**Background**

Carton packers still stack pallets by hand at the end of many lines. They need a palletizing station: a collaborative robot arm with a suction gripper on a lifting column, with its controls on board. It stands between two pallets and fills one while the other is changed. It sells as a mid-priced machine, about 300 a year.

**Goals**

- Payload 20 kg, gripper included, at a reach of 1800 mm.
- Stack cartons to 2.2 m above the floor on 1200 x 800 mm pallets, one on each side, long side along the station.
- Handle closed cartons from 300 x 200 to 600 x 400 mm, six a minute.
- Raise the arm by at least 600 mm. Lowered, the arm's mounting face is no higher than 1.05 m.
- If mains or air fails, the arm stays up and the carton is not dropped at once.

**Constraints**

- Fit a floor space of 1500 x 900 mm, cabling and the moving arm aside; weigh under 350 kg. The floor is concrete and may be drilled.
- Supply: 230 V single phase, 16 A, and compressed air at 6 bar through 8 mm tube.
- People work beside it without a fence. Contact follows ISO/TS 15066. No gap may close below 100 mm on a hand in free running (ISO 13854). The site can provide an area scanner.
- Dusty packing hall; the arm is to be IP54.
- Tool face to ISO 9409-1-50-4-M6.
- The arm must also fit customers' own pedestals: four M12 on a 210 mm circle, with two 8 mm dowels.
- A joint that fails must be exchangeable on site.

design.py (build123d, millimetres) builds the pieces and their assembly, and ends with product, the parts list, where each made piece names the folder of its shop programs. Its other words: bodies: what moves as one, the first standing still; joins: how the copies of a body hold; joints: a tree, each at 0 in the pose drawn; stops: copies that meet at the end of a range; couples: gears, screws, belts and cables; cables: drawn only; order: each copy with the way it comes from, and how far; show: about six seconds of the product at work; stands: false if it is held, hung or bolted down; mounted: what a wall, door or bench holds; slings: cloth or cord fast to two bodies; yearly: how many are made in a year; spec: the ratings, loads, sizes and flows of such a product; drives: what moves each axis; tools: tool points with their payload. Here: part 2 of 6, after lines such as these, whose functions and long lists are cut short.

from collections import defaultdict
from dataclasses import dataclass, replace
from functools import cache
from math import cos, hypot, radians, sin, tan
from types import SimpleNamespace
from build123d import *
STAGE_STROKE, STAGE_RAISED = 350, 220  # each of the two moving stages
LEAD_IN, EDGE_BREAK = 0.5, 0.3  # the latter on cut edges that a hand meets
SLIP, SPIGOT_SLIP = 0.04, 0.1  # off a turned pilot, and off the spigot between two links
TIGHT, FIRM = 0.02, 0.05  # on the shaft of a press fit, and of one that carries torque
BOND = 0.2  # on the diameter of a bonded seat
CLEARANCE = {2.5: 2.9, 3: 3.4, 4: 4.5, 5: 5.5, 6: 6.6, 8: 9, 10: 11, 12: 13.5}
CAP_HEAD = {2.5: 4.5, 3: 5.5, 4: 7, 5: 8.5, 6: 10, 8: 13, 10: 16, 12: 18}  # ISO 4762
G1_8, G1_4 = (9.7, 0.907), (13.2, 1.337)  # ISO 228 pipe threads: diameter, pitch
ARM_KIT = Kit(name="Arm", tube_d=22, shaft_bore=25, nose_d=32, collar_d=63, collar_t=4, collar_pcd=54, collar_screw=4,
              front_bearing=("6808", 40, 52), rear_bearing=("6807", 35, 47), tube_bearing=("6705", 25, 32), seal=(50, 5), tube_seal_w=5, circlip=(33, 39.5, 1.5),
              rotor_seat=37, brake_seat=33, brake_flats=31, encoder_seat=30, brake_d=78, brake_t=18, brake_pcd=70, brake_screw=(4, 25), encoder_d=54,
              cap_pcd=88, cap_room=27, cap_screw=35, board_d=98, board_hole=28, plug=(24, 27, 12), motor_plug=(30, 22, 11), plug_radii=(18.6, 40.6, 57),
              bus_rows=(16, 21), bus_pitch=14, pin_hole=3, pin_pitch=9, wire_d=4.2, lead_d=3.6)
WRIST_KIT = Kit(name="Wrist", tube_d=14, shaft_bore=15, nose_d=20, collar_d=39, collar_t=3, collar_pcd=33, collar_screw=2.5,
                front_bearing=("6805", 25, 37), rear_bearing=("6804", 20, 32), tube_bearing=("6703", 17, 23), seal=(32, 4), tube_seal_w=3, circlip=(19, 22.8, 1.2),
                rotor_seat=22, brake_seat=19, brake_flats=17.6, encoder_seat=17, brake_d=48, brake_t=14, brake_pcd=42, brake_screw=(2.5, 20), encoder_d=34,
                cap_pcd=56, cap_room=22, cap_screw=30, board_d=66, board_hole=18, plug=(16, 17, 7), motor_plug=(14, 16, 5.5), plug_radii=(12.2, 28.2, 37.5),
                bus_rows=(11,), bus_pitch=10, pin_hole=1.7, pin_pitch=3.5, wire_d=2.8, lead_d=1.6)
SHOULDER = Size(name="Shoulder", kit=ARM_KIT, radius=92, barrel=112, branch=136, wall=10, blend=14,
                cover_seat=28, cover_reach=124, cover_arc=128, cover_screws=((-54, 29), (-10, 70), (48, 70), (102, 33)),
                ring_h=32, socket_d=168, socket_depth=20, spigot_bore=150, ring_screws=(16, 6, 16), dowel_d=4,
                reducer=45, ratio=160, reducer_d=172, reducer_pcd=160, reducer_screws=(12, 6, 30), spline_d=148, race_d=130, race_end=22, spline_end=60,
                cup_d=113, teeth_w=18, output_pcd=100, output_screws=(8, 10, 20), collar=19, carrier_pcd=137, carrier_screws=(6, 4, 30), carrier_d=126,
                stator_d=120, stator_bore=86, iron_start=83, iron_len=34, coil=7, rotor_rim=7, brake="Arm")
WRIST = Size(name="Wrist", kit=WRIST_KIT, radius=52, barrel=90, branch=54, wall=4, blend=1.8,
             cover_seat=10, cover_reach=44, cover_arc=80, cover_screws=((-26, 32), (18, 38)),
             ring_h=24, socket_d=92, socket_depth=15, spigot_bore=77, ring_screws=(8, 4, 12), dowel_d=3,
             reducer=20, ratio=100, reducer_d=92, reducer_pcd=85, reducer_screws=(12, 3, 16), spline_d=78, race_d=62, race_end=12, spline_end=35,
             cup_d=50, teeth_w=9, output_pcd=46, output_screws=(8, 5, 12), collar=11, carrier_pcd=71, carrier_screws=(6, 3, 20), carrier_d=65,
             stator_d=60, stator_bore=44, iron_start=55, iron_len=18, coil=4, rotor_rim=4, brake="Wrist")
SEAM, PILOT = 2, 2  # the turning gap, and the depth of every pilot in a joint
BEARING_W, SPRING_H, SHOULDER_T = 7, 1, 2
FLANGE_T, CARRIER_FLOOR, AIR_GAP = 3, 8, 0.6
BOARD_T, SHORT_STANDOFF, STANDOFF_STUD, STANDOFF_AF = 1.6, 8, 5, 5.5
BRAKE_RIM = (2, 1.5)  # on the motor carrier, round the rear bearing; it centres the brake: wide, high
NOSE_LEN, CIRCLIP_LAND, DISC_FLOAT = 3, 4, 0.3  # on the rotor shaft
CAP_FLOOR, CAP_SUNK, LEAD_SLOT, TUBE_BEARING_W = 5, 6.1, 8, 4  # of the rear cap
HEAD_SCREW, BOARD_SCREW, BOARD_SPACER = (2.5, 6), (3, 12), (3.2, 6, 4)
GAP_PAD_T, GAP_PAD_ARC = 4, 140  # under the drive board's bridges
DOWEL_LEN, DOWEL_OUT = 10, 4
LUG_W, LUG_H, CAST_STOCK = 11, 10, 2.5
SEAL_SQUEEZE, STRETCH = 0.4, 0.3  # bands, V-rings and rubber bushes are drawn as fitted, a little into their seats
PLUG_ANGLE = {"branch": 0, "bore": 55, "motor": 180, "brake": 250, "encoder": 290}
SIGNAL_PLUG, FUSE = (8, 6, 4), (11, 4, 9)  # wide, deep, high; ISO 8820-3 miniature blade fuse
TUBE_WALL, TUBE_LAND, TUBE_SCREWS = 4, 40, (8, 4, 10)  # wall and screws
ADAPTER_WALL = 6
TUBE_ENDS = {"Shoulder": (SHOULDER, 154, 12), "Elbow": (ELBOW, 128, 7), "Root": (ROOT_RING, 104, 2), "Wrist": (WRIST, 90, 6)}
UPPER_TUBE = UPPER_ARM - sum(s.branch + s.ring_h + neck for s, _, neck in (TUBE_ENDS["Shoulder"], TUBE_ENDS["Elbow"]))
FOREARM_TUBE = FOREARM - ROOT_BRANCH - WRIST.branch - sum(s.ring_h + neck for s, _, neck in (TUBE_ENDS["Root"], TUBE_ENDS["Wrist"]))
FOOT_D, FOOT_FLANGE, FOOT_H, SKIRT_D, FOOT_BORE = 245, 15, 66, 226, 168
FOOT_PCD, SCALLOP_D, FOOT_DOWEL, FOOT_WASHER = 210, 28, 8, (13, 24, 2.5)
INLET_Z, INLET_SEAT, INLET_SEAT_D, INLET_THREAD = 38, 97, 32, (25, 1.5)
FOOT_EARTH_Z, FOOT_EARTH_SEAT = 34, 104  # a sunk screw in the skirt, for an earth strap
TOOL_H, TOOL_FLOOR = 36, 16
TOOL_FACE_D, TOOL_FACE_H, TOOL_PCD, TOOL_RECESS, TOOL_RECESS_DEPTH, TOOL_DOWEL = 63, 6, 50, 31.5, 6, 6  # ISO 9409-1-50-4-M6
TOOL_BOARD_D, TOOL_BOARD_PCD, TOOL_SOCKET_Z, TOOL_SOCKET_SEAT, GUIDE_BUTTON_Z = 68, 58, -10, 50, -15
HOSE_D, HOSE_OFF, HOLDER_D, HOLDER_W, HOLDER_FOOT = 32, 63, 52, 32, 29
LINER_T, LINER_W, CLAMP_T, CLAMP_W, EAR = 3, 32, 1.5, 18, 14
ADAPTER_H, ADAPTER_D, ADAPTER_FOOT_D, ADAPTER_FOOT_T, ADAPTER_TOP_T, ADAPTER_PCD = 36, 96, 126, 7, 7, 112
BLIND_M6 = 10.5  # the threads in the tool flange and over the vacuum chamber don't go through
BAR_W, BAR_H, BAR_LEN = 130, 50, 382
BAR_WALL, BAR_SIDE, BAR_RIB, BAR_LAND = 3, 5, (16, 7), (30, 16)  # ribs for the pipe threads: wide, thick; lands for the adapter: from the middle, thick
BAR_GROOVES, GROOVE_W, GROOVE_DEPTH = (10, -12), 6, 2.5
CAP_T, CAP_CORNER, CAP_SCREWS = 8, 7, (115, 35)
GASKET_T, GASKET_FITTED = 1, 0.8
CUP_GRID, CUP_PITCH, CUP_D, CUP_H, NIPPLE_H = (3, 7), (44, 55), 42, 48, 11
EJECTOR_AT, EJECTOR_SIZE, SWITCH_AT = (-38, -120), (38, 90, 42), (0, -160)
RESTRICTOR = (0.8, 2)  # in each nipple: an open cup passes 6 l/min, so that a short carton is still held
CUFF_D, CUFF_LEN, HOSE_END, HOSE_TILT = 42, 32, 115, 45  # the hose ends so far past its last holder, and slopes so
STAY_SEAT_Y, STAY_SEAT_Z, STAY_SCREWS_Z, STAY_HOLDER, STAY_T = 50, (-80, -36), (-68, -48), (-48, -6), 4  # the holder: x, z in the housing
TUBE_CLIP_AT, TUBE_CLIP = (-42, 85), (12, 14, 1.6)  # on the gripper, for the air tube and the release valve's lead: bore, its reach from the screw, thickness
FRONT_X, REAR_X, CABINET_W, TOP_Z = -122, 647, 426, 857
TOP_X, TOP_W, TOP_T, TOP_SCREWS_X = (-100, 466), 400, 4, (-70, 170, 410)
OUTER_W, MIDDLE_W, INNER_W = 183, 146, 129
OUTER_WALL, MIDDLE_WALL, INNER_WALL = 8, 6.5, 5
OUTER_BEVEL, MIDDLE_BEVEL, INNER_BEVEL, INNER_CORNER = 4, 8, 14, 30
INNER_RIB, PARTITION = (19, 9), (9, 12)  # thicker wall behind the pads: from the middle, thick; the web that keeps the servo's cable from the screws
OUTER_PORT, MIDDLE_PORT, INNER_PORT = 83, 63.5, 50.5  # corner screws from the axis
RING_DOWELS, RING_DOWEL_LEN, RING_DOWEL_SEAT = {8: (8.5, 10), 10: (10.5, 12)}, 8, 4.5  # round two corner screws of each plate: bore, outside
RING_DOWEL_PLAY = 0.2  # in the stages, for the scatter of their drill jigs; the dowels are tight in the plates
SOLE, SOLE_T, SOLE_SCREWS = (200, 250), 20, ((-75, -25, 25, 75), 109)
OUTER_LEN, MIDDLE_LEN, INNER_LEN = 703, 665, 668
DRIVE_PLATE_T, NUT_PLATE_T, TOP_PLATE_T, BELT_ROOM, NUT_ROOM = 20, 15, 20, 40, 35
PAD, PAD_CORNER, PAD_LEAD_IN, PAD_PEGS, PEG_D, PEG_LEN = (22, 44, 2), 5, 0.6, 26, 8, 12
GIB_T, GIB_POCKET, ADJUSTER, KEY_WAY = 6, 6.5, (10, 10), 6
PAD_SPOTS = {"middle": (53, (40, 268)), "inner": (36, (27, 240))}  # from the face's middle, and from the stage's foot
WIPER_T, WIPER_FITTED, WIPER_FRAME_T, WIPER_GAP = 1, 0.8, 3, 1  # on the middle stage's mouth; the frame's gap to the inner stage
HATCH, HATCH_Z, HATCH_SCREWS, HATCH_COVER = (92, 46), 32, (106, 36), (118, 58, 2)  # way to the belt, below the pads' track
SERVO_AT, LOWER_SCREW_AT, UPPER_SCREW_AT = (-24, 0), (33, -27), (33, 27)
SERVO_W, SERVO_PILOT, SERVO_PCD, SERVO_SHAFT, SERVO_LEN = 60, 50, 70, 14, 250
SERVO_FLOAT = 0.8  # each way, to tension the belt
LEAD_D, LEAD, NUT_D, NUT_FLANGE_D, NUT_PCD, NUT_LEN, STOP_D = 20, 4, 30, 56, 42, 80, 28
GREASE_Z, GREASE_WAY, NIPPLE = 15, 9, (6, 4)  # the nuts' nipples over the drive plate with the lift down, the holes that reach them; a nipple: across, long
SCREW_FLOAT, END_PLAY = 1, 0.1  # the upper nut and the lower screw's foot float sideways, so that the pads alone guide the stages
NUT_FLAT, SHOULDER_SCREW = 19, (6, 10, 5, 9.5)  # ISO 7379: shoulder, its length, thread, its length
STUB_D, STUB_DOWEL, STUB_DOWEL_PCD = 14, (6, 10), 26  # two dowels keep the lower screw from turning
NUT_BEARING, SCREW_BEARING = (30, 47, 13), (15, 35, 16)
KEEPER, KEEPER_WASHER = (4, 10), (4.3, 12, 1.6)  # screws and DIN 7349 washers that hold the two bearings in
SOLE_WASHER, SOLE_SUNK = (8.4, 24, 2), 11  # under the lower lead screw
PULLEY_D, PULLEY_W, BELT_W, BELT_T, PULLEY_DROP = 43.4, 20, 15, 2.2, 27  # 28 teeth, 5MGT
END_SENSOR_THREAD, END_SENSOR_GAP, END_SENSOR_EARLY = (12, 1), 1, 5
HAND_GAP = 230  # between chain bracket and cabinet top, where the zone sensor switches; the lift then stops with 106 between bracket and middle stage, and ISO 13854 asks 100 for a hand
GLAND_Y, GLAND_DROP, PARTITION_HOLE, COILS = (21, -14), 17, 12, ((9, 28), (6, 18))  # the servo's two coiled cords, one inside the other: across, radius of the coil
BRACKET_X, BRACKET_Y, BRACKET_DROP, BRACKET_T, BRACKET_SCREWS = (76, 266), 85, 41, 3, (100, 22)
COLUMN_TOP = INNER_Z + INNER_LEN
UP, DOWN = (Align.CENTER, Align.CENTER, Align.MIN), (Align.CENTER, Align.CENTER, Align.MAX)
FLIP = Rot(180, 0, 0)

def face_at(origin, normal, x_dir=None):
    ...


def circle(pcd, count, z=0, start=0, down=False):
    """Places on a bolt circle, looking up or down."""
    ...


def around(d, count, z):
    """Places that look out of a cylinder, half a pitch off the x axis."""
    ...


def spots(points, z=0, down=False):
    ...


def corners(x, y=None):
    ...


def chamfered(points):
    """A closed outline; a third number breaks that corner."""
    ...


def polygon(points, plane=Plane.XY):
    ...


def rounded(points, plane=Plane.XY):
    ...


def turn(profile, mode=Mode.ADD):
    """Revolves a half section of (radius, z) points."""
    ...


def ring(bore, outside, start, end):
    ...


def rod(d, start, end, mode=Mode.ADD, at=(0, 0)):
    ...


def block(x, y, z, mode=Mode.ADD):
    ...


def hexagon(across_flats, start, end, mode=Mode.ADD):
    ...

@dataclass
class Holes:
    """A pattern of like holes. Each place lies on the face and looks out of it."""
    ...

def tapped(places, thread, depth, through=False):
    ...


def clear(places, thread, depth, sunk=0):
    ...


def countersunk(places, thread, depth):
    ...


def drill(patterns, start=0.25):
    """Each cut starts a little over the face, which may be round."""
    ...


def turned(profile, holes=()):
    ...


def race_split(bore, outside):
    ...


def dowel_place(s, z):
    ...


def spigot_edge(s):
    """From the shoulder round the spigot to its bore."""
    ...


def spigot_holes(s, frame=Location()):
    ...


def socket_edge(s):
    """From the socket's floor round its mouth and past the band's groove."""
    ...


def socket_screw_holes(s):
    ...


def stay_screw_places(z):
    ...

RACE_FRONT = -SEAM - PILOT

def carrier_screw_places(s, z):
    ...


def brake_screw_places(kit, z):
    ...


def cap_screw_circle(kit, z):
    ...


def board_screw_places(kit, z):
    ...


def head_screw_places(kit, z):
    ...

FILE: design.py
def bearing_flange_profile(s):
    kit, start, web = s.kit, s.spline_end - PILOT, s.front_bearing_at
    pilot, rim, carrier, seat = s.cup_d / 2 + 5 - SLIP / 2, s.spline_d / 2 - 0.5, (s.stator_d + BOND / 2 - SLIP) / 2, kit.front_bearing[2] / 2
    spring, hub, web_end = web + BEARING_W + SPRING_H, kit.front_bearing[2] / 2 + 3, web + FLANGE_T
    neck = spring + SHOULDER_T
    return [(s.cup_d / 2, start), (pilot, start, LEAD_IN), (pilot, s.spline_end), (rim, s.spline_end), (rim, s.spline_end + FLANGE_T), (carrier, s.spline_end + FLANGE_T),
            (carrier, web_end, LEAD_IN), (hub, web_end), (hub, s.hub_end), (kit.seal[0] / 2, s.hub_end, LEAD_IN), (kit.seal[0] / 2, neck),
            (kit.front_bearing[1] / 2 + 2, neck), (kit.front_bearing[1] / 2 + 2, spring), (seat, spring), (seat, web, LEAD_IN), (min(s.cup_d, s.stator_d - 10) / 2, web)]


def bearing_flange_holes(s):
    return [clear(carrier_screw_places(s, s.spline_end + FLANGE_T), s.carrier_screws[1], FLANGE_T)]


def bearing_flange(s):
    return turned(bearing_flange_profile(s), bearing_flange_holes(s))


def motor_carrier_profile(s):
    """Its collar lies in the housing's seat with thermal paste, and leads the heat of motor and drive into the casting."""
    start, seat, iron_end, floor = s.spline_end + FLANGE_T, (s.stator_d + BOND / 2) / 2, s.iron_start + s.iron_len, s.carrier_end - CARRIER_FLOOR
    bearing, rim, pilot = s.kit.rear_bearing[2] / 2, (s.spline_d - SPIGOT_SLIP) / 2, (cap_bore(s.kit) - SLIP) / 2
    back, under_lugs, step = s.carrier_end - PILOT, s.barrel + s.cover_seat - LUG_H - 2, s.kit.board_d / 2 + 3
    corner = [(s.carrier_d / 2, under_lugs, LEAD_IN), (step, under_lugs), (step, back, LEAD_IN)] if under_lugs < back else [(s.carrier_d / 2, back, LEAD_IN)]  # it clears the housing's lugs
    return [(seat, start, LEAD_IN), (rim, start), (rim, s.collar_end, LEAD_IN), (s.carrier_d / 2, s.collar_end), *corner,
            (pilot, back), (pilot, s.carrier_end, LEAD_IN), (bearing + BRAKE_RIM[0], s.carrier_end), (bearing + BRAKE_RIM[0], s.carrier_end + BRAKE_RIM[1]),
            (bearing, s.carrier_end + BRAKE_RIM[1], 0.3), (bearing, s.carrier_end - BEARING_W),
            (bearing - 1.5, s.carrier_end - BEARING_W), (bearing - 1.5, floor), (seat - 1, floor), (seat - 1, iron_end), (seat, iron_end)]


def phase_lanes(kit):
    return [lane * (kit.lead_d + 1.7) for lane in (-1, 0, 1)]


def lead_holes(kit, z):
    return [Rot(0, 0, PLUG_ANGLE["motor"]) * Pos(kit.cap_pcd / 2 - 1, y, z) for y in phase_lanes(kit)]


def motor_carrier_holes(s):
    return [clear([at * FLIP for at in carrier_screw_places(s, s.spline_end + FLANGE_T)], s.carrier_screws[1], s.collar),
            tapped(brake_screw_places(s.kit, s.carrier_end), s.kit.brake_screw[0], CARRIER_FLOOR, through=True),
            tapped(cap_screw_circle(s.kit, s.carrier_end - PILOT), 3, CARRIER_FLOOR - PILOT, through=True),
            Holes(lead_holes(s.kit, s.carrier_end - PILOT), s.kit.lead_d + 0.7, CARRIER_FLOOR - PILOT)]


def motor_carrier(s):
    return turned(motor_carrier_profile(s), motor_carrier_holes(s))


def cap_bore(kit):
    return kit.brake_d + 1


def cap_top(kit):
    return kit.cap_room + BOARD_T + CAP_FLOOR


def rear_cap_profile(kit):
    """z = 0 is the carrier's back. The floor holds the read head and the wire tube's bearing, and cools the drive board."""
    bore, outside, top, seat = cap_bore(kit) / 2, kit.board_d / 2, cap_top(kit), (kit.tube_bearing[2] - TIGHT / 2) / 2
    floor, lip = top - CAP_FLOOR, top - CAP_FLOOR + TUBE_BEARING_W + 0.2
    return [(bore, -PILOT, LEAD_IN), (outside, -PILOT, LEAD_IN), (outside, top, LEAD_IN), (seat - 0.9, top), (seat - 0.9, lip), (seat, lip), (seat, floor, 0.3), (bore, floor)]


def lead_slots(kit):
    """A place on the axis for each lead, looking out along +x."""
    return [Rot(0, 0, PLUG_ANGLE[use]) * Pos(0, y) for use, lanes in (("motor", phase_lanes(kit)), ("brake", [0]), ("encoder", [0])) for y in lanes]


def rear_cap_holes(kit):
    top = cap_top(kit)
    return [Holes(cap_screw_circle(kit, top), CLEARANCE[3], top + PILOT, counterbore=(6, CAP_SUNK)), tapped(board_screw_places(kit, top), BOARD_SCREW[0], 7.5),
            tapped([at * FLIP for at in head_screw_places(kit, top)], HEAD_SCREW[0], CAP_FLOOR, through=True)]


def rear_cap(kit):
    with BuildPart() as part:
        turn(rear_cap_profile(kit))
        with Locations(*[at * Pos(kit.cap_pcd / 2, 0, -PILOT) for at in lead_slots(kit)]):
            Box(kit.board_d - kit.brake_d, LEAD_SLOT, cap_top(kit) - CAP_FLOOR + PILOT, align=UP, mode=Mode.SUBTRACT)
        drill(rear_cap_holes(kit))
    return part.part


def make_gap_pad(kit):
    """Drawn at its free thickness."""
    with BuildPart() as part:
        section = polygon(ring(kit.board_hole + 5, kit.cap_pcd - 8, 0, GAP_PAD_T), Plane.XZ.rotated((0, 0, PLUG_ANGLE["motor"] - GAP_PAD_ARC / 2)))
        revolve(section, Axis.Z, GAP_PAD_ARC)
    return part.part


def tube_seal_at(s):
    return s.spline_end - PILOT - NOSE_LEN - s.kit.tube_seal_w


def wire_tube_profile(s):
    """It is hardened to 46 HRC and ground to h6, for the seal's lip and the encoder's hub."""
    outside, end = s.kit.tube_d / 2, s.cap_end - 1
    return [(outside - 1, RACE_FRONT), (outside, RACE_FRONT, 0.3), (outside, end, 0.3), (outside - 1, end)]


def wire_tube(s):
    return turned(wire_tube_profile(s))


def make_bush(hole, length):
    """A rubber bush for a hole that wires pass; its collar stands on z = 0. It is slit, to go on after the wires"""
    seat = hole / 2 + STRETCH
    return turned([(hole / 2 - 1, 0.8, 0.5), (hole / 2 + 1, 0.8), (hole / 2 + 1, 0), (seat, 0), (seat, -length, 0.5), (hole / 2 - 1, -length)])


def make_stator(s):
    """Laminations with their potted end windings."""
    bore, outside, start, end = s.stator_bore / 2, s.stator_d / 2, s.iron_start, s.iron_start + s.iron_len
    return turned([(bore, start), (bore + 1, start), (bore + 1, start - s.coil, 1), (outside - 2, start - s.coil, 1), (outside - 2, start), (outside, start),
                   (outside, end), (outside - 2, end), (outside - 2, end + s.coil, 1), (bore + 1, end + s.coil, 1), (bore + 1, end), (bore, end)])


def make_rotor(s):
    """Steel hub, web and rim, with sixteen magnets."""
    outside, start, end, side = s.stator_bore - 2 * AIR_GAP, s.iron_start, s.iron_start + s.iron_len, (s.iron_len - s.rotor_rim) / 2
    with BuildPart() as part:
        turn(ring(s.kit.rotor_seat, outside, start, end))
        for hollow in ((start, start + side), (end - side, end)):
            turn(ring(s.kit.rotor_seat + s.rotor_rim, outside - 2 * s.rotor_rim, *hollow), Mode.SUBTRACT)
        with Locations(*circle(outside, 16, s.iron_start)):
            Box(4, 1, s.iron_len, align=UP, mode=Mode.SUBTRACT)
    return part.part


def make_lip_seal(bore, outside, width):
    lip, back = bore / 2, bore / 2 + 0.3 * (outside - bore) / 2
    return turned([(back, 0), (lip, 0.3 * width), (lip, 0.4 * width), (back, 0.6 * width), (back, width), (outside / 2, width), (outside / 2, 0)])


def make_circlip(bore, outside, thickness):
    with BuildPart() as part:
        turn(ring(bore, outside, 0, thickness))
        with Locations(*spots([(outside / 2 - 0.6, side * 3) for side in (1, -1)])):  # lugs for the pliers
            Cylinder(1.8, thickness, align=UP)
            Cylinder(0.8, thickness, align=UP, mode=Mode.SUBTRACT)
        block((0, outside), (-1, 1), (0, thickness), Mode.SUBTRACT)
    return part.part


def make_spiral_ring(bore, outside, thickness):
    """Two turns of flat wire; it is one turn thick between their ends."""
    with BuildPart() as part:
        turn(ring(bore, outside, 0, thickness))
        block((0, outside), (-2, 2), (thickness / 2, thickness), Mode.SUBTRACT)
    return part.part


def make_wave_spring(kit):
    return turned(ring(kit.front_bearing[2] - 4.5, kit.front_bearing[2] - 0.5, 0, SPRING_H))


def disc_span(kit):
    return kit.brake_t - 5.5, kit.brake_t - 2.5


def make_brake_body(kit):
    """Coil, armature and end plate; its lip is centred in the carrier's rim round the rear bearing, and clamps that bearing's outer ring."""
    bore, slot, (start, end) = kit.rear_bearing[2] / 2 - 1.5, kit.brake_pcd / 2 - 3, disc_span(kit)
    lip, groove, depth = (kit.rear_bearing[2] - SLIP) / 2, kit.rear_bearing[2] / 2 + BRAKE_RIM[0] + 0.3, BRAKE_RIM[1] + 0.2
    return turned([(bore, 0), (lip, 0, 0.3), (lip, depth), (groove, depth), (groove, 0), (kit.brake_d / 2, 0), (kit.brake_d / 2, kit.brake_t), (bore, kit.brake_t),
                   (bore, end + 0.1), (slot, end + 0.1), (slot, start - 0.1), (bore, start - 0.1)], [clear(brake_screw_places(kit, kit.brake_t), kit.brake_screw[0], kit.brake_t)])


def make_brake_disc(kit):
    """It floats on the shaft's flats, between the circlip's land and the encoder's hub."""
    hub, (start, end), front, back = race_split(*kit.rear_bearing[1:]) / 2, disc_span(kit), CIRCLIP_LAND + DISC_FLOAT, kit.brake_t + 0.5 - DISC_FLOAT
    with BuildPart() as part:
        turn([(0, front), (hub, front), (hub, start), (kit.brake_pcd / 2 - 3.5, start), (kit.brake_pcd / 2 - 3.5, end), (hub, end), (hub, back), (0, back)])
        with BuildSketch() as bore:
            Circle(kit.brake_seat / 2)
            Rectangle(kit.brake_seat + 2, kit.brake_flats, mode=Mode.INTERSECT)
        extrude(bore.sketch, back, mode=Mode.SUBTRACT)
    return part.part


def make_motor_encoder(kit):
    """Magnetic ring on its hub; z = 0 is the read head's face."""
    start, well = kit.brake_t + 0.5 - kit.cap_room, kit.encoder_d / 2 - 5
    return turned([(kit.encoder_seat / 2, start), (well - 1, start), (well - 1, -5), (kit.encoder_d / 2, -5), (kit.encoder_d / 2, -0.5), (well, -0.5), (well, -4), (kit.encoder_seat / 2, -4)])


def make_output_encoder(kit):
    """Its hub runs in the tube's bearing, and its lip stops on the tube's end."""
    bore, hub, track, end = (kit.tube_d + SLIP) / 2, (kit.tube_bearing[1] - TIGHT / 2) / 2, kit.encoder_d / 2 - 6, BOARD_T + CAP_FLOOR
    return turned([(bore, -3.5), (track, -3.5), (track, -0.5), (hub, -0.5), (hub, end, 0.3), (kit.tube_d / 2 - 1, end), (kit.tube_d / 2 - 1, end - 1), (bore, end - 1)])


def make_read_head(kit):
    with BuildPart() as part:
        turn(ring(kit.tube_bearing[1] + 1, cap_bore(kit) - 0.2, 0, BOARD_T))
        drill([clear(head_screw_places(kit, 0), HEAD_SCREW[0], BOARD_T)])
        with Locations(Rot(0, 0, PLUG_ANGLE["encoder"]) * Pos(kit.brake_d / 2 - 3.5, 0)):
            Box(5, 8, 3, align=DOWN)
    return part.part


def pin_spots(kit, use):
    """The power pins of a socket: how far behind its mouth, and how far sideways."""
    return [(kit.pin_hole, lane * kit.pin_pitch) for lane in (-1, 0, 1)] if use == "motor" else [(back, lane * kit.bus_pitch / 2) for back in kit.bus_rows for lane in (-1, 1)]


def pin_holes(kit, use, plug):
    return Holes([plug * Pos(-back, side) for back, side in pin_spots(kit, use)], kit.pin_hole, BOARD_T)


def drive_board(kit):
    mounts = Holes(board_screw_places(kit, BOARD_T), 3.2, BOARD_T)
    return turned(ring(kit.board_hole, kit.board_d, 0, BOARD_T), [mounts] + [pin_holes(kit, use, plug_place(kit, use)) for use in ("branch", "bore", "motor")])


def plug_size(kit, use):
    return {"branch": kit.plug, "bore": kit.plug, "motor": kit.motor_plug}.get(use, SIGNAL_PLUG)


def plug_name(kit, use):
    return {"branch": f"{kit.name} power plug", "bore": f"{kit.name} power plug", "motor": f"{kit.name} motor plug"}.get(use, "Signal plug")


def plug_place(kit, use):
    """On the drive board, at the plug's mouth, which looks along +x."""
    if use == "bore":
        return Rot(0, 0, PLUG_ANGLE[use]) * Pos(kit.plug_radii[0], 0, BOARD_T) * Rot(0, 0, 180)
    return Rot(0, 0, PLUG_ANGLE[use]) * Pos({"motor": kit.plug_radii[1], "branch": kit.plug_radii[2]}.get(use, kit.board_d / 2 - 4), 0, BOARD_T)


@cache
def make_plug(width, depth, height):
    """A keyed plug on its socket; the wires leave it along the board."""
    with BuildPart() as part:
        block((-depth, 0), (-width / 2, width / 2), (0, height))
        block((-depth / 2, 0), (width / 2 - 1, width / 2), (height - 1, height), Mode.SUBTRACT)
    return part.part


FUSE_SEAT = Pos(-FUSE[1], 0, ARM_KIT.plug[2]) * Rot(0, 0, 90)


def make_fuse():
    with BuildPart() as part:
        Box(*FUSE, align=UP)
    return part.part


def make_fused_plug():
    """The plug from which the wrists' thinner wires start."""
    with BuildPart() as part:
        add(make_plug(*ARM_KIT.plug))
        with Locations(FUSE_SEAT):
            Box(FUSE[0] + 3, FUSE[1] + 3, FUSE[2] / 2, align=UP)
            Box(FUSE[0] - TIGHT, FUSE[1] - TIGHT, FUSE[2], align=UP, mode=Mode.SUBTRACT)
    return part.part


# ================================================================ tubes, foot and tool flange
def tube_start(end):
    s, _, neck = TUBE_ENDS[end]
    return s.ring_h + neck


def tube_screw_places(d, z):
    return around(d, TUBE_SCREWS[0], z)


def adapter_seat_d(end):
    return TUBE_ENDS[end][1] - 2 * TUBE_WALL - BOND


def tube_adapter_profile(end):
    s, tube_d, _ = TUBE_ENDS[end]
    start, seat = tube_start(end), adapter_seat_d(end) / 2
    bore = min(seat - ADAPTER_WALL, s.spigot_bore / 2)
    neck = [(s.radius, s.ring_h), (tube_d / 2 + 1, start)] if tube_d < 2 * s.radius else [(s.radius, start, LEAD_IN)]
    throat = [(bore, start - 4), (s.spigot_bore / 2, s.socket_depth + 3)] if bore < s.spigot_bore / 2 else []
    return [(s.spigot_bore / 2, s.socket_depth), *socket_edge(s), *neck, (seat, start), (seat, start + TUBE_LAND - 4, 1), (bore, start + TUBE_LAND - 4, 1), *throat]


def tube_adapter_holes(end):
    s, seat = TUBE_ENDS[end][0], adapter_seat_d(end)
    return [Holes([dowel_place(s, s.socket_depth) * FLIP], s.dowel_d + 0.1, DOWEL_OUT, through=False), socket_screw_holes(s),
            tapped(tube_screw_places(seat, tube_start(end) + TUBE_LAND / 2), TUBE_SCREWS[1], 12, through=True)]


def tube_adapter(end):
    return turned(tube_adapter_profile(end), tube_adapter_holes(end))


TUBES = {"Upper arm": ("Shoulder", "Elbow", UPPER_TUBE), "Forearm": ("Root", "Wrist", FOREARM_TUBE)}


def tube_edge(link, wall=0.0):
    """A cone between two plain ends."""
    first, last, length = TUBES[link]
    wide, narrow = TUBE_ENDS[first][1] / 2 - wall, TUBE_ENDS[last][1] / 2 - wall
    return [(wide, 0), (wide, TUBE_LAND), (narrow, length - TUBE_LAND), (narrow, length)]


def tube_holes(link):
    first, last, length = TUBES[link]
    return [countersunk(tube_screw_places(TUBE_ENDS[end][1], z), TUBE_SCREWS[1], TUBE_WALL + 0.5) for end, z in ((first, TUBE_LAND / 2), (last, length - TUBE_LAND / 2))]


def link_tube(link):
    return turned(tube_edge(link) + tube_edge(link, TUBE_WALL)[::-1], tube_holes(link))


FOOT_SPIGOT = Pos(0, 0, FOOT_H)
INLET = face_at((INLET_SEAT, 0, INLET_Z), (1, 0, 0), (0, 0, 1))
FOOT_EARTH = face_at((0, -FOOT_EARTH_SEAT, FOOT_EARTH_Z), (0, -1, 0), (0, 0, 1))
SKIRT = ((SKIRT_D / 2, FOOT_FLANGE), (SKIRT_D / 2 - 7.5, (FOOT_FLANGE + FOOT_H) / 2), (SHOULDER.radius, FOOT_H))  # an arc


def foot_profile():
    return [(FOOT_BORE / 2, 0), (FOOT_D / 2, 0, 1), (FOOT_D / 2, FOOT_FLANGE, 1), SKIRT[0], SKIRT[2], *[(r, z + FOOT_H, *edge) for r, z, *edge in spigot_edge(SHOULDER)],
            (SHOULDER.spigot_bore / 2, FOOT_H - 4), (FOOT_BORE / 2, FOOT_H - 16)]


def foot_bolt_places(z):
    return circle(FOOT_PCD, 4, z, start=45)


def foot_dowel_places(z, down=False):
    return circle(FOOT_PCD, 2, z, start=90, down=down)


def foot_holes():
    inlet = tapped([INLET], INLET_THREAD, 16, through=True)
    return [clear(foot_bolt_places(FOOT_FLANGE), 12, FOOT_FLANGE), Holes(foot_dowel_places(0, down=True), FOOT_DOWEL + 0.05, 9, through=False),
            Holes([INLET * Pos(0, 0, 16)], INLET_SEAT_D, 16, through=False), inlet, Holes([FOOT_EARTH * Pos(0, 0, 8)], 9, 8, through=False), tapped([FOOT_EARTH], 4, 10),
            *spigot_holes(SHOULDER, FOOT_SPIGOT)]


def make_foot():
    with BuildPart() as part:
        turn(foot_profile())
        with BuildSketch(Plane.XZ) as bulge:
            with BuildLine():
                ThreePointArc(*SKIRT)
                Line(SKIRT[2], SKIRT[0])
            make_face()
        revolve(bulge.sketch, Axis.Z)
        with BuildSketch(Plane.XY.offset(FOOT_FLANGE)) as scallops:
            with PolarLocations(FOOT_PCD / 2 + SCALLOP_D / 2, 4, 45):
                SlotCenterToCenter(SCALLOP_D, SCALLOP_D)
        extrude(scallops.sketch, FOOT_H - FOOT_FLANGE, mode=Mode.SUBTRACT)
        drill(foot_holes())
    return part.part


def make_arm_connector():
    """M23 panel socket with the arm cable's plug."""
    d = INLET_THREAD[0] / 2
    return turned([(0, -12), (d, -12), (d, 0), (15, 0), (15, 5), (13, 5), (13, 30), (11.5, 30), (11.5, 46), (14, 46, 1), (14, 78, 1), (11, 82), (11, 104, 2), (0, 104)])


TOOL_SOCKET = face_at((0, -TOOL_SOCKET_SEAT, TOOL_SOCKET_Z), (0, -1, 0), (0, 0, 1))
GUIDE_BUTTON = face_at((TOOL_SOCKET_SEAT, 0, GUIDE_BUTTON_Z), (1, 0, 0), (0, 0, 1))


def tool_flange_profile():
    bore, floor = WRIST.spigot_bore / 2, TOOL_FLOOR - TOOL_H
    return [(0, TOOL_RECESS_DEPTH - TOOL_H), (TOOL_RECESS / 2, TOOL_RECESS_DEPTH - TOOL_H), (TOOL_RECESS / 2, -TOOL_H, LEAD_IN), (TOOL_FACE_D / 2, -TOOL_H, LEAD_IN), (TOOL_FACE_D / 2, TOOL_FACE_H - TOOL_H),
            (WRIST.radius, TOOL_FACE_H - TOOL_H, 1), (WRIST.radius, 0, LEAD_IN), *spigot_edge(WRIST), (bore, floor), (0, floor)]


def tool_screw_places(z):
    return circle(TOOL_PCD, 4, z, start=45, down=True)


def tool_board_places(z):
    return circle(TOOL_BOARD_PCD, 3, z, start=90)


def tool_flange_holes():
    wall = TOOL_SOCKET_SEAT - WRIST.spigot_bore / 2 + 0.5
    ports = [holes for at in (TOOL_SOCKET, GUIDE_BUTTON) for holes in (Holes([at * Pos(0, 0, 2)], 13, 2, through=False), tapped([at], (8, 1), wall, through=True))]
    return [tapped(tool_screw_places(-TOOL_H), 6, BLIND_M6), Holes([Pos(TOOL_PCD / 2, 0, -TOOL_H) * FLIP], TOOL_DOWEL, 7, through=False, reamed=True),
            tapped(tool_board_places(TOOL_FLOOR - TOOL_H), 3, 6.5), *ports, *spigot_holes(WRIST)]


def make_tool_flange():
    return turned(tool_flange_profile(), tool_flange_holes())


TOOL_PLUGS = {"harness": Pos(-12, 0, BOARD_T), "socket": Pos(0, -20, BOARD_T) * Rot(0, 0, -90)}


def make_tool_board():
    return turned(ring(0, TOOL_BOARD_D, 0, BOARD_T), [Holes(tool_board_places(BOARD_T), 3.2, BOARD_T), pin_holes(WRIST_KIT, "branch", TOOL_PLUGS["harness"])])


def make_tool_socket():
    return turned([(2, -9), (4, -9), (4, 0), (6, 0), (6, 4), (4.5, 4), (4.5, 14, 0.5), (2, 14)])


def make_guide_button():
    """While it is held, the arm can be led by hand."""
    return turned([(0, -9), (4, -9), (4, 0), (6, 0), (6, 6, 0.5), (3.5, 6), (3.5, 13, 1), (0, 13)])


# ================================================================ hose clamps and gripper
def make_clamp_liner(d):
    return turned([(d / 2, -LINER_W / 2), (d / 2 + LINER_T + 2, -LINER_W / 2, 1), (d / 2 + LINER_T + 2, -CLAMP_W / 2), (d / 2 + LINER_T, -CLAMP_W / 2),
                   (d / 2 + LINER_T, CLAMP_W / 2), (d / 2 + LINER_T + 2, CLAMP_W / 2), (d / 2 + LINER_T + 2, LINER_W / 2, 1), (d / 2, LINER_W / 2)])


def clamp_screw_places(d):
    return [face_at((side * (d / 2 + LINER_T + CLAMP_T + EAR / 2 + 1), 8, 0), (0, 1, 0), (0, 0, 1)) for side in (1, -1)]


def clamp_post(d):
    return face_at((d / 2 + HOLDER_FOOT, 0, 0), (1, 0, 0), (0, 0, 1))


def clamp_thread(d):
    return tapped([at * Pos(0, 0, -9) for at in clamp_screw_places(d)], 6, 7, through=True)


def clamp_half(d, side):
    """Half a band with an ear at each end."""
    inner = d / 2 + LINER_T
    reach = inner + CLAMP_T + EAR + 1
    with BuildPart() as part:
        rod(2 * (inner + CLAMP_T), -CLAMP_W / 2, CLAMP_W / 2)
        block((-reach, reach), (-8, 8), (-CLAMP_W / 2, CLAMP_W / 2))
        rod(2 * inner, -CLAMP_W, CLAMP_W, Mode.SUBTRACT)
        block((-d, d), (side, -side * d), (-CLAMP_W, CLAMP_W), Mode.SUBTRACT)
    return part.part


def make_clamp_strap(d):
    with BuildPart() as part:
        add(clamp_half(d, 1))
        drill([clear(clamp_screw_places(d), 6, 7)])
    return part.part


def make_clamp_saddle(d):
    """The half that carries the post with its stud."""
    ear_end, post_end = d / 2 + LINER_T + CLAMP_T + EAR + 1, d / 2 + HOLDER_FOOT
    with BuildPart() as part:
        add(clamp_half(d, -1))
        block((ear_end, post_end), (-8, -1), (-CLAMP_W / 2, CLAMP_W / 2))
        block((ear_end + 1, post_end), (-8, 8), (-CLAMP_W / 2, CLAMP_W / 2))
        with Locations(clamp_post(d)):
            Cylinder(4, 10, align=UP)
        drill([clamp_thread(d)])
    return part.part


def make_hose_holder():
    """z = 0 stands on the post, and the hose runs along x."""
    height = HOSE_OFF - HOLDER_FOOT
    with BuildPart() as part:
        block((-HOLDER_W / 2, HOLDER_W / 2), (-14, 14), (0, height))
        with Locations(Plane.YZ * Pos(0, height)):
            Cylinder(HOLDER_D / 2, HOLDER_W)
            Cylinder(HOSE_D / 2 + 1.5, HOLDER_W, mode=Mode.SUBTRACT)
        block((-9, 9), (-10, 10), (height + HOSE_D / 2 + 4, height + HOLDER_D / 2 + 3))
        rod(8, 0, 13, Mode.SUBTRACT)
    return part.part


def adapter_screw_places(z):
    return circle(ADAPTER_PCD, 4, z, start=45)


def gripper_adapter_profile():
    """z = 0 is the tool flange's face; the pilot and the bolt circle are those of ISO 9409-1-50-4-M6."""
    pilot, foot = (TOOL_RECESS - SPIGOT_SLIP) / 2, ADAPTER_FOOT_T - ADAPTER_H
    return [(10, -ADAPTER_TOP_T), (ADAPTER_D / 2 - 5, -ADAPTER_TOP_T), (ADAPTER_D / 2 - 5, -ADAPTER_H), (ADAPTER_FOOT_D / 2, -ADAPTER_H), (ADAPTER_FOOT_D / 2, foot, 1), (ADAPTER_D / 2, foot),
            (ADAPTER_D / 2, 0, 1), (pilot, 0), (pilot, TOOL_RECESS_DEPTH - 1, LEAD_IN), (10, TOOL_RECESS_DEPTH - 1)]


def gripper_adapter_holes():
    return [clear([at * FLIP for at in tool_screw_places(0)], 6, ADAPTER_TOP_T), Holes([Pos(TOOL_PCD / 2, 0, 0)], TOOL_DOWEL - TIGHT, ADAPTER_TOP_T, reamed=True),
            clear([at * FLIP for at in adapter_screw_places(-ADAPTER_H)], 6, ADAPTER_FOOT_T)]


def make_gripper_adapter():
    return turned(gripper_adapter_profile(), gripper_adapter_holes())

def bar_section():
    """Outline and vacuum chamber of the extrusion, as (x, z) about its middle."""
    x, z = BAR_W / 2, BAR_H / 2
    side = [point for level in sorted(BAR_GROOVES) for point in ((x, level - GROOVE_W / 2), (x - GROOVE_DEPTH, level - GROOVE_W / 2 + 1), (x - GROOVE_DEPTH, level + GROOVE_W / 2 - 1), (x, level + GROOVE_W / 2))]
    outline = chamfered([(x, -z, 3), *side, (x, z, 3), (-x, z, 3), *[(-u, v) for u, v in side[::-1]], (-x, -z, 3)])
    inner, wall, rib, land, half, boss = x - BAR_SIDE, z - BAR_WALL, z - BAR_RIB[1], z - BAR_LAND[1], BAR_RIB[0] / 2, CAP_SCREWS[0] / 2 - 6
    right = [(half, -rib), (half + 2, -wall), (CUP_PITCH[0] - half - 2, -wall), (CUP_PITCH[0] - half, -rib), (boss, -rib), (boss, 6 - rib), (inner, -land),
             (inner, land), (BAR_LAND[0], land), (BAR_LAND[0] - 4, wall), (half + 2, wall), (half, rib)]
    return outline, right + [(-u, v) for u, v in right[::-1]]


def cup_places():
    (across, along), (pitch_x, pitch_y) = CUP_GRID, CUP_PITCH
    return spots([((i - (across - 1) / 2) * pitch_x, (j - (along - 1) / 2) * pitch_y) for i in range(across) for j in range(along)], -BAR_H / 2, down=True)


BAR_ENDS = [face_at((0, side * BAR_LEN / 2, 0), (0, side, 0), (1, 0, 0)) for side in (-1, 1)]


def cap_screw_places(z):
    return spots(corners(CAP_SCREWS[0] / 2, CAP_SCREWS[1] / 2), z)


def gripper_body_holes():
    top = BAR_H / 2
    return [tapped(cup_places(), G1_8, BAR_RIB[1], through=True), tapped(adapter_screw_places(top) + spots([TUBE_CLIP_AT], top), 6, BLIND_M6),
            tapped(spots([EJECTOR_AT], top), G1_4, BAR_LAND[1], through=True), tapped(spots([SWITCH_AT], top), G1_8, BAR_RIB[1], through=True),
            tapped([end * at for end in BAR_ENDS for at in cap_screw_places(0)], 5, 13.5)]


def make_gripper_body():
    outline, chamber = bar_section()
    with BuildPart() as part:
        extrude(polygon(outline, Plane.XZ), BAR_LEN / 2, both=True)
        extrude(polygon(chamber, Plane.XZ), BAR_LEN / 2, both=True, mode=Mode.SUBTRACT)
        drill(gripper_body_holes())
    return part.part


def end_cap_holes():
    return [countersunk(cap_screw_places(CAP_T), 5, CAP_T)]


def end_cap_sketch():
    with BuildSketch() as sketch:
        RectangleRounded(BAR_W + 2, BAR_H + 2, CAP_CORNER)
    return sketch.sketch


def make_end_cap():
    with BuildPart() as part:
        extrude(end_cap_sketch(), CAP_T)
        drill(end_cap_holes())
    return part.part


def gasket_outlines():
    return [(x, y, CAP_CORNER - 1) for x, y in corners(BAR_W / 2, BAR_H / 2)], [(x, y, 5) for x, y in corners(CAP_SCREWS[0] / 2 - 10, CAP_SCREWS[1] / 2)]


def gasket_holes():
    return [clear(cap_screw_places(GASKET_T), 5, GASKET_T)]


def make_end_gasket():
    outline, window = gasket_outlines()
    with BuildPart() as part:
        extrude(rounded(outline), GASKET_T)
        extrude(rounded(window), GASKET_T, mode=Mode.SUBTRACT)
        drill(gasket_holes())
    return part.part


def make_cup_nipple():
    """Its head stands behind the cup's neck. The touch valve in its bore, and the feeler by which a carton opens it, are not drawn"""
    neck = NIPPLE_H + 8
    with BuildPart() as part:
        hexagon(19, 0, NIPPLE_H)
        turn([(0, -BAR_RIB[1]), (G1_8[0] / 2, -BAR_RIB[1]), (G1_8[0] / 2, 0), (5, NIPPLE_H), (5, neck), (7, neck), (4.5, neck + 4), (0, neck + 4)])
        rod(4, RESTRICTOR[1] - BAR_RIB[1], neck + 4, Mode.SUBTRACT)
        rod(RESTRICTOR[0], -BAR_RIB[1], 0, Mode.SUBTRACT)
    return part.part


def make_suction_cup():
    """Three and a half folds; z runs from the neck to the lip."""
    fold, waist = CUP_D / 2, CUP_D / 2 - 8
    outside = [(12, 0), (12, 6), (fold, 13), (fold, 15), (waist, 20), (fold, 26), (fold, 28), (waist, 33), (fold, 39), (fold, 40), (waist + 2, 43), (fold, CUP_H)]
    return turned([(4.8, 0), *outside, *[(r - 2, z) for r, z in outside[:1:-1]], (10, 8), (4.8, 8)])


EJECTOR_INLET = face_at((0, EJECTOR_SIZE[1] / 2, 28), (0, 1, 0))


def make_ejector():
    """Air enters at the rear, leaves through the silencer in front, and draws on the threaded port below.
    A non-return flap in that port keeps the vacuum when the air stops, and a valve beside it lets the carton go; neither is drawn"""
    width, length, height = EJECTOR_SIZE
    with BuildPart() as part:
        with Locations((0, 0, 3)):
            Box(width, length, height - 3, align=UP)
        fillet(part.edges().filter_by(Axis.Y), 4)
        rod(20, 0, 3)
        rod(G1_4[0], -7, 0)
        with Locations(EJECTOR_INLET):
            Cylinder(7, 10, align=UP)
            Cylinder(4.1, 2 * length, mode=Mode.SUBTRACT)
        rod(9, -7, 28, Mode.SUBTRACT)
    return part.part


def make_vacuum_switch():
    with BuildPart() as part:
        hexagon(14, 0, 6)
        turn([(0, -7), (G1_8[0] / 2, -7), (G1_8[0] / 2, 0), (7, 6), (7, 24, 1), (0, 24)])
    return part.part


TUBE_CLIP_EYE = face_at((-TUBE_CLIP[1], 0, TUBE_CLIP[0] / 2 + TUBE_CLIP[2]), (0, -1, 0), (1, 0, 0))


def make_tube_clip():
    bore, reach, thickness = TUBE_CLIP
    with BuildPart() as part:
        block((-reach, 7), (-7.5, 7.5), (0, thickness))
        with Locations(TUBE_CLIP_EYE):
            Cylinder(bore / 2 + thickness, 15)
            Cylinder(bore / 2, 15, mode=Mode.SUBTRACT)
        drill([clear([Pos(0, 0, thickness)], 6, thickness)])
    return part.part


STAY_POST = Pos(STAY_HOLDER[0], -STAY_HOLDER[1], STAY_T) * Rot(0, 0, 180 - HOSE_TILT)
CUFF = STAY_POST * face_at((HOSE_END, 0, HOSE_OFF - HOLDER_FOOT), (-1, 0, 0), (0, 1, 0))


def hose_stay_outline():
    """It lies on the housing's flat, and leaves it sideways."""
    (low, high), (x, y) = (-z for z in STAY_SEAT_Z), (STAY_HOLDER[0], -STAY_HOLDER[1])
    return [(10, low - 2, 5), (-10, low - 2, 5), (x - 16, y + 10, 10), (x - 16, y - 16, 10), (x + 16, y - 16, 10), (-17, high + 2, 3), (10, high + 2, 5)]


def hose_stay_holes():
    return [clear(stay_screw_places(STAY_T), 4, STAY_T), clear([STAY_POST], 8, STAY_T)]


def make_hose_stay():
    with BuildPart() as part:
        extrude(rounded(hose_stay_outline()), STAY_T, dir=(0, 0, 1))
        drill(hose_stay_holes())
    return part.part


def make_hose_cuff():
    """It locks into the ribs of the hose's end, and leads the air tube out."""
    outside, bore = CUFF_D / 2, HOSE_D / 2
    return turned([(9, 0, 2), (outside, 0, 3), (outside, 14), (outside - 1, 14), (outside - 1, CUFF_LEN - 12), (outside, CUFF_LEN - 12), (outside, CUFF_LEN, 2), (bore, CUFF_LEN), (bore, 6), (9, 6)])


# ================================================================ lifting column
def octagon(width, bevel):
    return chamfered([(x, y, bevel) for x, y in corners(width / 2)])


def stage_section(stage):
    """Outline and bores of an extrusion; its corners are solid, for the screws."""
    if stage == "outer":
        return octagon(OUTER_W, OUTER_BEVEL), [octagon(OUTER_W - 2 * OUTER_WALL, MIDDLE_BEVEL + 6)]
    if stage == "middle":
        return octagon(MIDDLE_W, MIDDLE_BEVEL), [octagon(MIDDLE_W - 2 * MIDDLE_WALL, INNER_BEVEL + 1.5)]
    wall, start, rib = INNER_W / 2 - INNER_WALL, INNER_RIB[0], INNER_W / 2 - INNER_RIB[1]
    side = [(wall, start), (rib, start + wall - rib), (rib, INNER_CORNER)]
    quarter = side + [(y, x) for x, y in side[::-1]]
    half = lambda sign, web: [(web, -wall * sign), *[(x * sign, -y * sign) for x, y in quarter[::-1]], *[(x * sign, y * sign) for x, y in quarter], (web, wall * sign)]
    return octagon(INNER_W, INNER_BEVEL), [half(-1, PARTITION[0]), half(1, PARTITION[1])]


STAGE_LEN = {"outer": OUTER_LEN, "middle": MIDDLE_LEN, "inner": INNER_LEN}
END_SENSOR_Z = [BELT_ROOM + END_SENSOR_EARLY, BELT_ROOM + STAGE_STROKE - END_SENSOR_EARLY]  # the drive plate's lower edge passes each just before its stop
LOWEST_GAP = COLUMN_TOP - 2 * STAGE_RAISED - BRACKET_DROP - TOP_Z - TOP_T
ZONE_SENSOR = face_at((OUTER_W / 2, 0, BELT_ROOM + (HAND_GAP - LOWEST_GAP) / 2), (1, 0, 0), (0, 0, 1))
END_SENSOR_REACH = (OUTER_W - MIDDLE_W) / 2 - END_SENSOR_GAP
HATCH_FACE = face_at((0, -OUTER_W / 2, HATCH_Z), (0, -1, 0), (1, 0, 0))


def hatch_outline(size, r):
    return [(x, y, r) for x, y in corners(size[0] / 2, size[1] / 2)]


def hatch_screw_places(z):
    return spots(corners(HATCH_SCREWS[0] / 2, HATCH_SCREWS[1] / 2), z)


GUIDE_SEAT = {"middle": MIDDLE_W / 2, "inner": INNER_W / 2 - GIB_POCKET}
GUIDE_TRACK = {"middle": OUTER_W / 2 - OUTER_WALL, "inner": MIDDLE_W / 2 - MIDDLE_WALL}
LOWEST_FOOT = {"middle": BELT_ROOM + DRIVE_PLATE_T, "inner": NUT_ROOM + NUT_PLATE_T}  # with the lift down, a stage's foot over that of the one round it


def pad_places(stage, reach, faces=range(4)):
    """On the faces +x, +y, -x and -y, so far from the axis."""
    across, levels = PAD_SPOTS[stage]
    return [Rot(0, 0, 90 * k) * face_at((reach, side * across, z), (1, 0, 0), (0, 1, 0)) for k in faces for z in levels for side in (1, -1)]


def peg_places(z):
    return spots([(0, side * PAD_PEGS / 2) for side in (1, -1)], z)


def pad_outline(grow=0.0):
    return [(x, y, PAD_CORNER + grow) for x, y in corners(PAD[0] / 2 + grow, PAD[1] / 2 + grow)]


def service_holes(stage):
    """With the lift down these lie in line behind the door, far from the stages' mouths. A key reaches the set screws of the faces +x and -y
    (those of the other two are set beforehand), and a grease gun those pads and both nuts"""
    outer = stage == "outer"
    reach, depth, rise = (OUTER_W / 2, OUTER_WALL + 2, LOWEST_FOOT["middle"]) if outer else (MIDDLE_W / 2, MIDDLE_WALL + 2, 0)
    feet = {"inner": rise + LOWEST_FOOT["inner"]} | ({"middle": rise} if outer else {})
    return [Holes([Pos(0, 0, foot) * at for guided, foot in feet.items() for at in pad_places(guided, reach, (0, 3))], KEY_WAY + 1, depth),
            Holes([face_at((reach, y, rise + GREASE_Z), (1, 0, 0)) for _, y in (LOWER_SCREW_AT, UPPER_SCREW_AT)], GREASE_WAY, depth)]


def end_sensor_places():
    return [face_at((OUTER_W / 2, 0, z), (1, 0, 0), (0, 0, 1)) for z in END_SENSOR_Z]


STAGE_GLANDS, PARTITION_WAYS = ([face_at((x, y, INNER_LEN - GLAND_DROP), (1, 0, 0), (0, 1, 0)) for y in GLAND_Y] for x in (INNER_W / 2, PARTITION[1]))


def ring_dowel_seats(port, thread, z=0, down=False, fit=0.0):
    return Holes(spots(corners(port)[::2], z, down), RING_DOWELS[thread][1] + fit, RING_DOWEL_SEAT, through=False, reamed=True)


def wiper_screw_places(z):
    return spots(corners(MIDDLE_PORT), z)


def stage_holes(stage):
    port, thread = {"outer": (OUTER_PORT, 10), "middle": (MIDDLE_PORT, 8), "inner": (INNER_PORT, 10)}[stage]
    holes = [ring_dowel_seats(port, thread, down=True, fit=RING_DOWEL_PLAY), tapped(spots(corners(port), down=True), thread, 26)]
    if stage == "outer":
        return holes + [tapped(end_sensor_places() + [ZONE_SENSOR], END_SENSOR_THREAD, OUTER_WALL, through=True), *service_holes(stage),
                        tapped([HATCH_FACE * at for at in hatch_screw_places(0)], 4, OUTER_WALL, through=True)]
    seats = pad_places(stage, GUIDE_SEAT[stage])
    holes = [Holes([at * peg for at in seats for peg in peg_places(0)], PEG_D + 0.3, 14), *holes, tapped(seats, ADJUSTER[0], 14, through=True)]
    if stage == "middle":
        return holes + [*service_holes(stage), tapped(wiper_screw_places(MIDDLE_LEN), 3, 8)]
    return holes + [ring_dowel_seats(port, thread, INNER_LEN, fit=RING_DOWEL_PLAY), tapped(spots(corners(port), INNER_LEN), thread, 26), tapped(STAGE_GLANDS, (16, 1.5), INNER_RIB[1], through=True),
                    Holes(PARTITION_WAYS, PARTITION_HOLE, PARTITION[1] - PARTITION[0])]


def column_stage(stage):
    outline, bores = stage_section(stage)
    with BuildPart() as part:
        extrude(polygon(outline), STAGE_LEN[stage])
        for bore in bores:
            extrude(polygon(bore), STAGE_LEN[stage], dir=(0, 0, 1), mode=Mode.SUBTRACT)
        if stage == "outer":
            extrude(rounded(hatch_outline(HATCH, 8), Plane(HATCH_FACE)), -OUTER_WALL, mode=Mode.SUBTRACT)
        if stage == "inner":
            for at in pad_places(stage, GUIDE_SEAT[stage]):
                extrude(rounded(pad_outline(0.2), Plane(at)), GIB_POCKET, mode=Mode.SUBTRACT)
        drill(stage_holes(stage))
    return part.part


def wiper_outlines(gap):
    """The middle stage's outside, and a window that stands off the inner stage by gap."""
    return octagon(MIDDLE_W, MIDDLE_BEVEL), octagon(INNER_W + 2 * gap, INNER_BEVEL + 2 * gap * tan(radians(22.5)))


def wiper_holes():
    return [clear(wiper_screw_places(WIPER_T), 3, WIPER_T)]


def wiper_frame_holes():
    return [countersunk(wiper_screw_places(WIPER_FRAME_T), 3, WIPER_FRAME_T)]


def mouth_ring(gap, thickness, holes):
    outline, window = wiper_outlines(gap)
    with BuildPart() as part:
        extrude(polygon(outline), thickness)
        extrude(polygon(window), thickness, mode=Mode.SUBTRACT)
        drill(holes)
    return part.part


def make_wiper():
    """Its edge runs on the inner stage, and keeps carton dust from pads and screws."""
    return mouth_ring(-STRETCH, WIPER_T, wiper_holes())


def make_wiper_frame():
    return mouth_ring(WIPER_GAP, WIPER_FRAME_T, wiper_frame_holes())


def belt_cover_holes():
    return [clear(hatch_screw_places(HATCH_COVER[2]), 4, HATCH_COVER[2])]


def make_belt_cover():
    with BuildPart() as part:
        extrude(rounded(hatch_outline(HATCH_COVER, 4)), HATCH_COVER[2])
        drill(belt_cover_holes())
    return part.part


def make_slide_pad():
    """Two hollow pegs press through the gib and slide in the stage's wall"""
    with BuildPart() as part:
        extrude(rounded(pad_outline()), PAD[2], taper=1)
        chamfer(part.edges().group_by(Axis.Z)[-1], PAD_LEAD_IN)
        with Locations(*peg_places(0)):
            Cone(PEG_D / 2 - 0.02, PEG_D / 2 + 0.1, PEG_LEN, align=DOWN)
            Cone(PEG_D / 2 - 2.3, PEG_D / 2 - 2.5, PEG_LEN, align=DOWN, mode=Mode.SUBTRACT)
        rod(KEY_WAY, 0, PAD[2], Mode.SUBTRACT)
    return part.part


def gib_holes():
    return [Holes(peg_places(GIB_T), PEG_D, GIB_T), Holes([Pos(0, 0, GIB_T)], KEY_WAY, GIB_T)]


def make_gib():
    with BuildPart() as part:
        extrude(rounded(pad_outline()), GIB_T)
        drill(gib_holes())
    return part.part


def plate(outline, thickness, holes):
    with BuildPart() as part:
        extrude(polygon(outline), thickness)
        drill(holes)
    return part.part


def sole_screw_spots():
    return [(x, side * SOLE_SCREWS[1]) for x in SOLE_SCREWS[0] for side in (1, -1)]


def sole_outline():
    return chamfered([(x, y, 6) for x, y in corners(SOLE[0] / 2, SOLE[1] / 2)])


def stub_dowel_places(z):
    return circle(STUB_DOWEL_PCD, 2, z)


def sole_holes():
    return [clear(spots(corners(OUTER_PORT), down=True), 10, SOLE_T, sunk=11), clear(spots(sole_screw_spots(), down=True), 10, SOLE_T),
            Holes(spots([LOWER_SCREW_AT], down=True), STUB_D + 2 * SCREW_FLOAT, SOLE_T, counterbore=(SOLE_WASHER[1] + 2 * SCREW_FLOAT, SOLE_SUNK)),
            Holes([Pos(*LOWER_SCREW_AT) * at for at in stub_dowel_places(SOLE_T)], STUB_DOWEL[0] - TIGHT, STUB_DOWEL[1] / 2, through=False, reamed=True),
            ring_dowel_seats(OUTER_PORT, 10, SOLE_T, fit=-TIGHT)]


def make_column_sole():
    return plate(sole_outline(), SOLE_T, sole_holes())


def servo_screw_places(z):
    return [Pos(*SERVO_AT) * at for at in circle(SERVO_PCD, 4, z, start=45, down=True)]


def drive_plate_seats():
    """Centre, diameter, depth and whether from above, for the servo's pilot and the two bearings; then the through bores."""
    return ([(SERVO_AT, SERVO_PILOT + 2 * SERVO_FLOAT, 4, True), (UPPER_SCREW_AT, SCREW_BEARING[1] - TIGHT, SCREW_BEARING[2], True),
             (LOWER_SCREW_AT, NUT_BEARING[1] - TIGHT, NUT_BEARING[2], False)],
            [(SERVO_AT, PULLEY_D - 7), (UPPER_SCREW_AT, SCREW_BEARING[1] - 5), (LOWER_SCREW_AT, NUT_BEARING[1] - 5)])


def keeper_places(above):
    at, d, angle = (UPPER_SCREW_AT, SCREW_BEARING[1], -45) if above else (LOWER_SCREW_AT, NUT_BEARING[1], 45)
    return [Pos(*at) * place for place in circle(d + 9, 2, DRIVE_PLATE_T * above, angle, down=not above)]


def drive_plate_holes():
    return [clear(spots(corners(MIDDLE_PORT), DRIVE_PLATE_T), 8, DRIVE_PLATE_T), Holes(servo_screw_places(0), 5 + 2 * SERVO_FLOAT, DRIVE_PLATE_T, counterbore=(CAP_HEAD[5] + 2, 8)),
            ring_dowel_seats(MIDDLE_PORT, 8, DRIVE_PLATE_T, fit=-TIGHT), *[tapped(keeper_places(above), KEEPER[0], KEEPER[1] + 1) for above in (True, False)]]


def make_drive_plate():
    seats, bores = drive_plate_seats()
    with BuildPart() as part:
        extrude(polygon(octagon(MIDDLE_W, MIDDLE_BEVEL)), DRIVE_PLATE_T)
        for at, d, depth, above in seats:
            rod(d, *((DRIVE_PLATE_T - depth, DRIVE_PLATE_T) if above else (0, depth)), Mode.SUBTRACT, at)
        for at, d in bores:
            rod(d, 0, DRIVE_PLATE_T, Mode.SUBTRACT, at)
        drill(drive_plate_holes())
    return part.part


def nut_screw_places(z):
    return circle(NUT_PCD, 3, z, start=105, down=True)


def nut_plate_windows():
    """The servo and the lower screw pass through."""
    return [[(at[0] + x, at[1] + y, r) for x, y in corners(width / 2)] for at, width, r in ((SERVO_AT, SERVO_W + 4, 8), (LOWER_SCREW_AT, STOP_D + 4, 14))]


def nut_plate_holes():
    return [clear(spots(corners(INNER_PORT), NUT_PLATE_T), 10, NUT_PLATE_T), ring_dowel_seats(INNER_PORT, 10, NUT_PLATE_T, fit=-TIGHT),
            tapped([Pos(*UPPER_SCREW_AT) * at for at in nut_screw_places(0)], SHOULDER_SCREW[2], 11)]
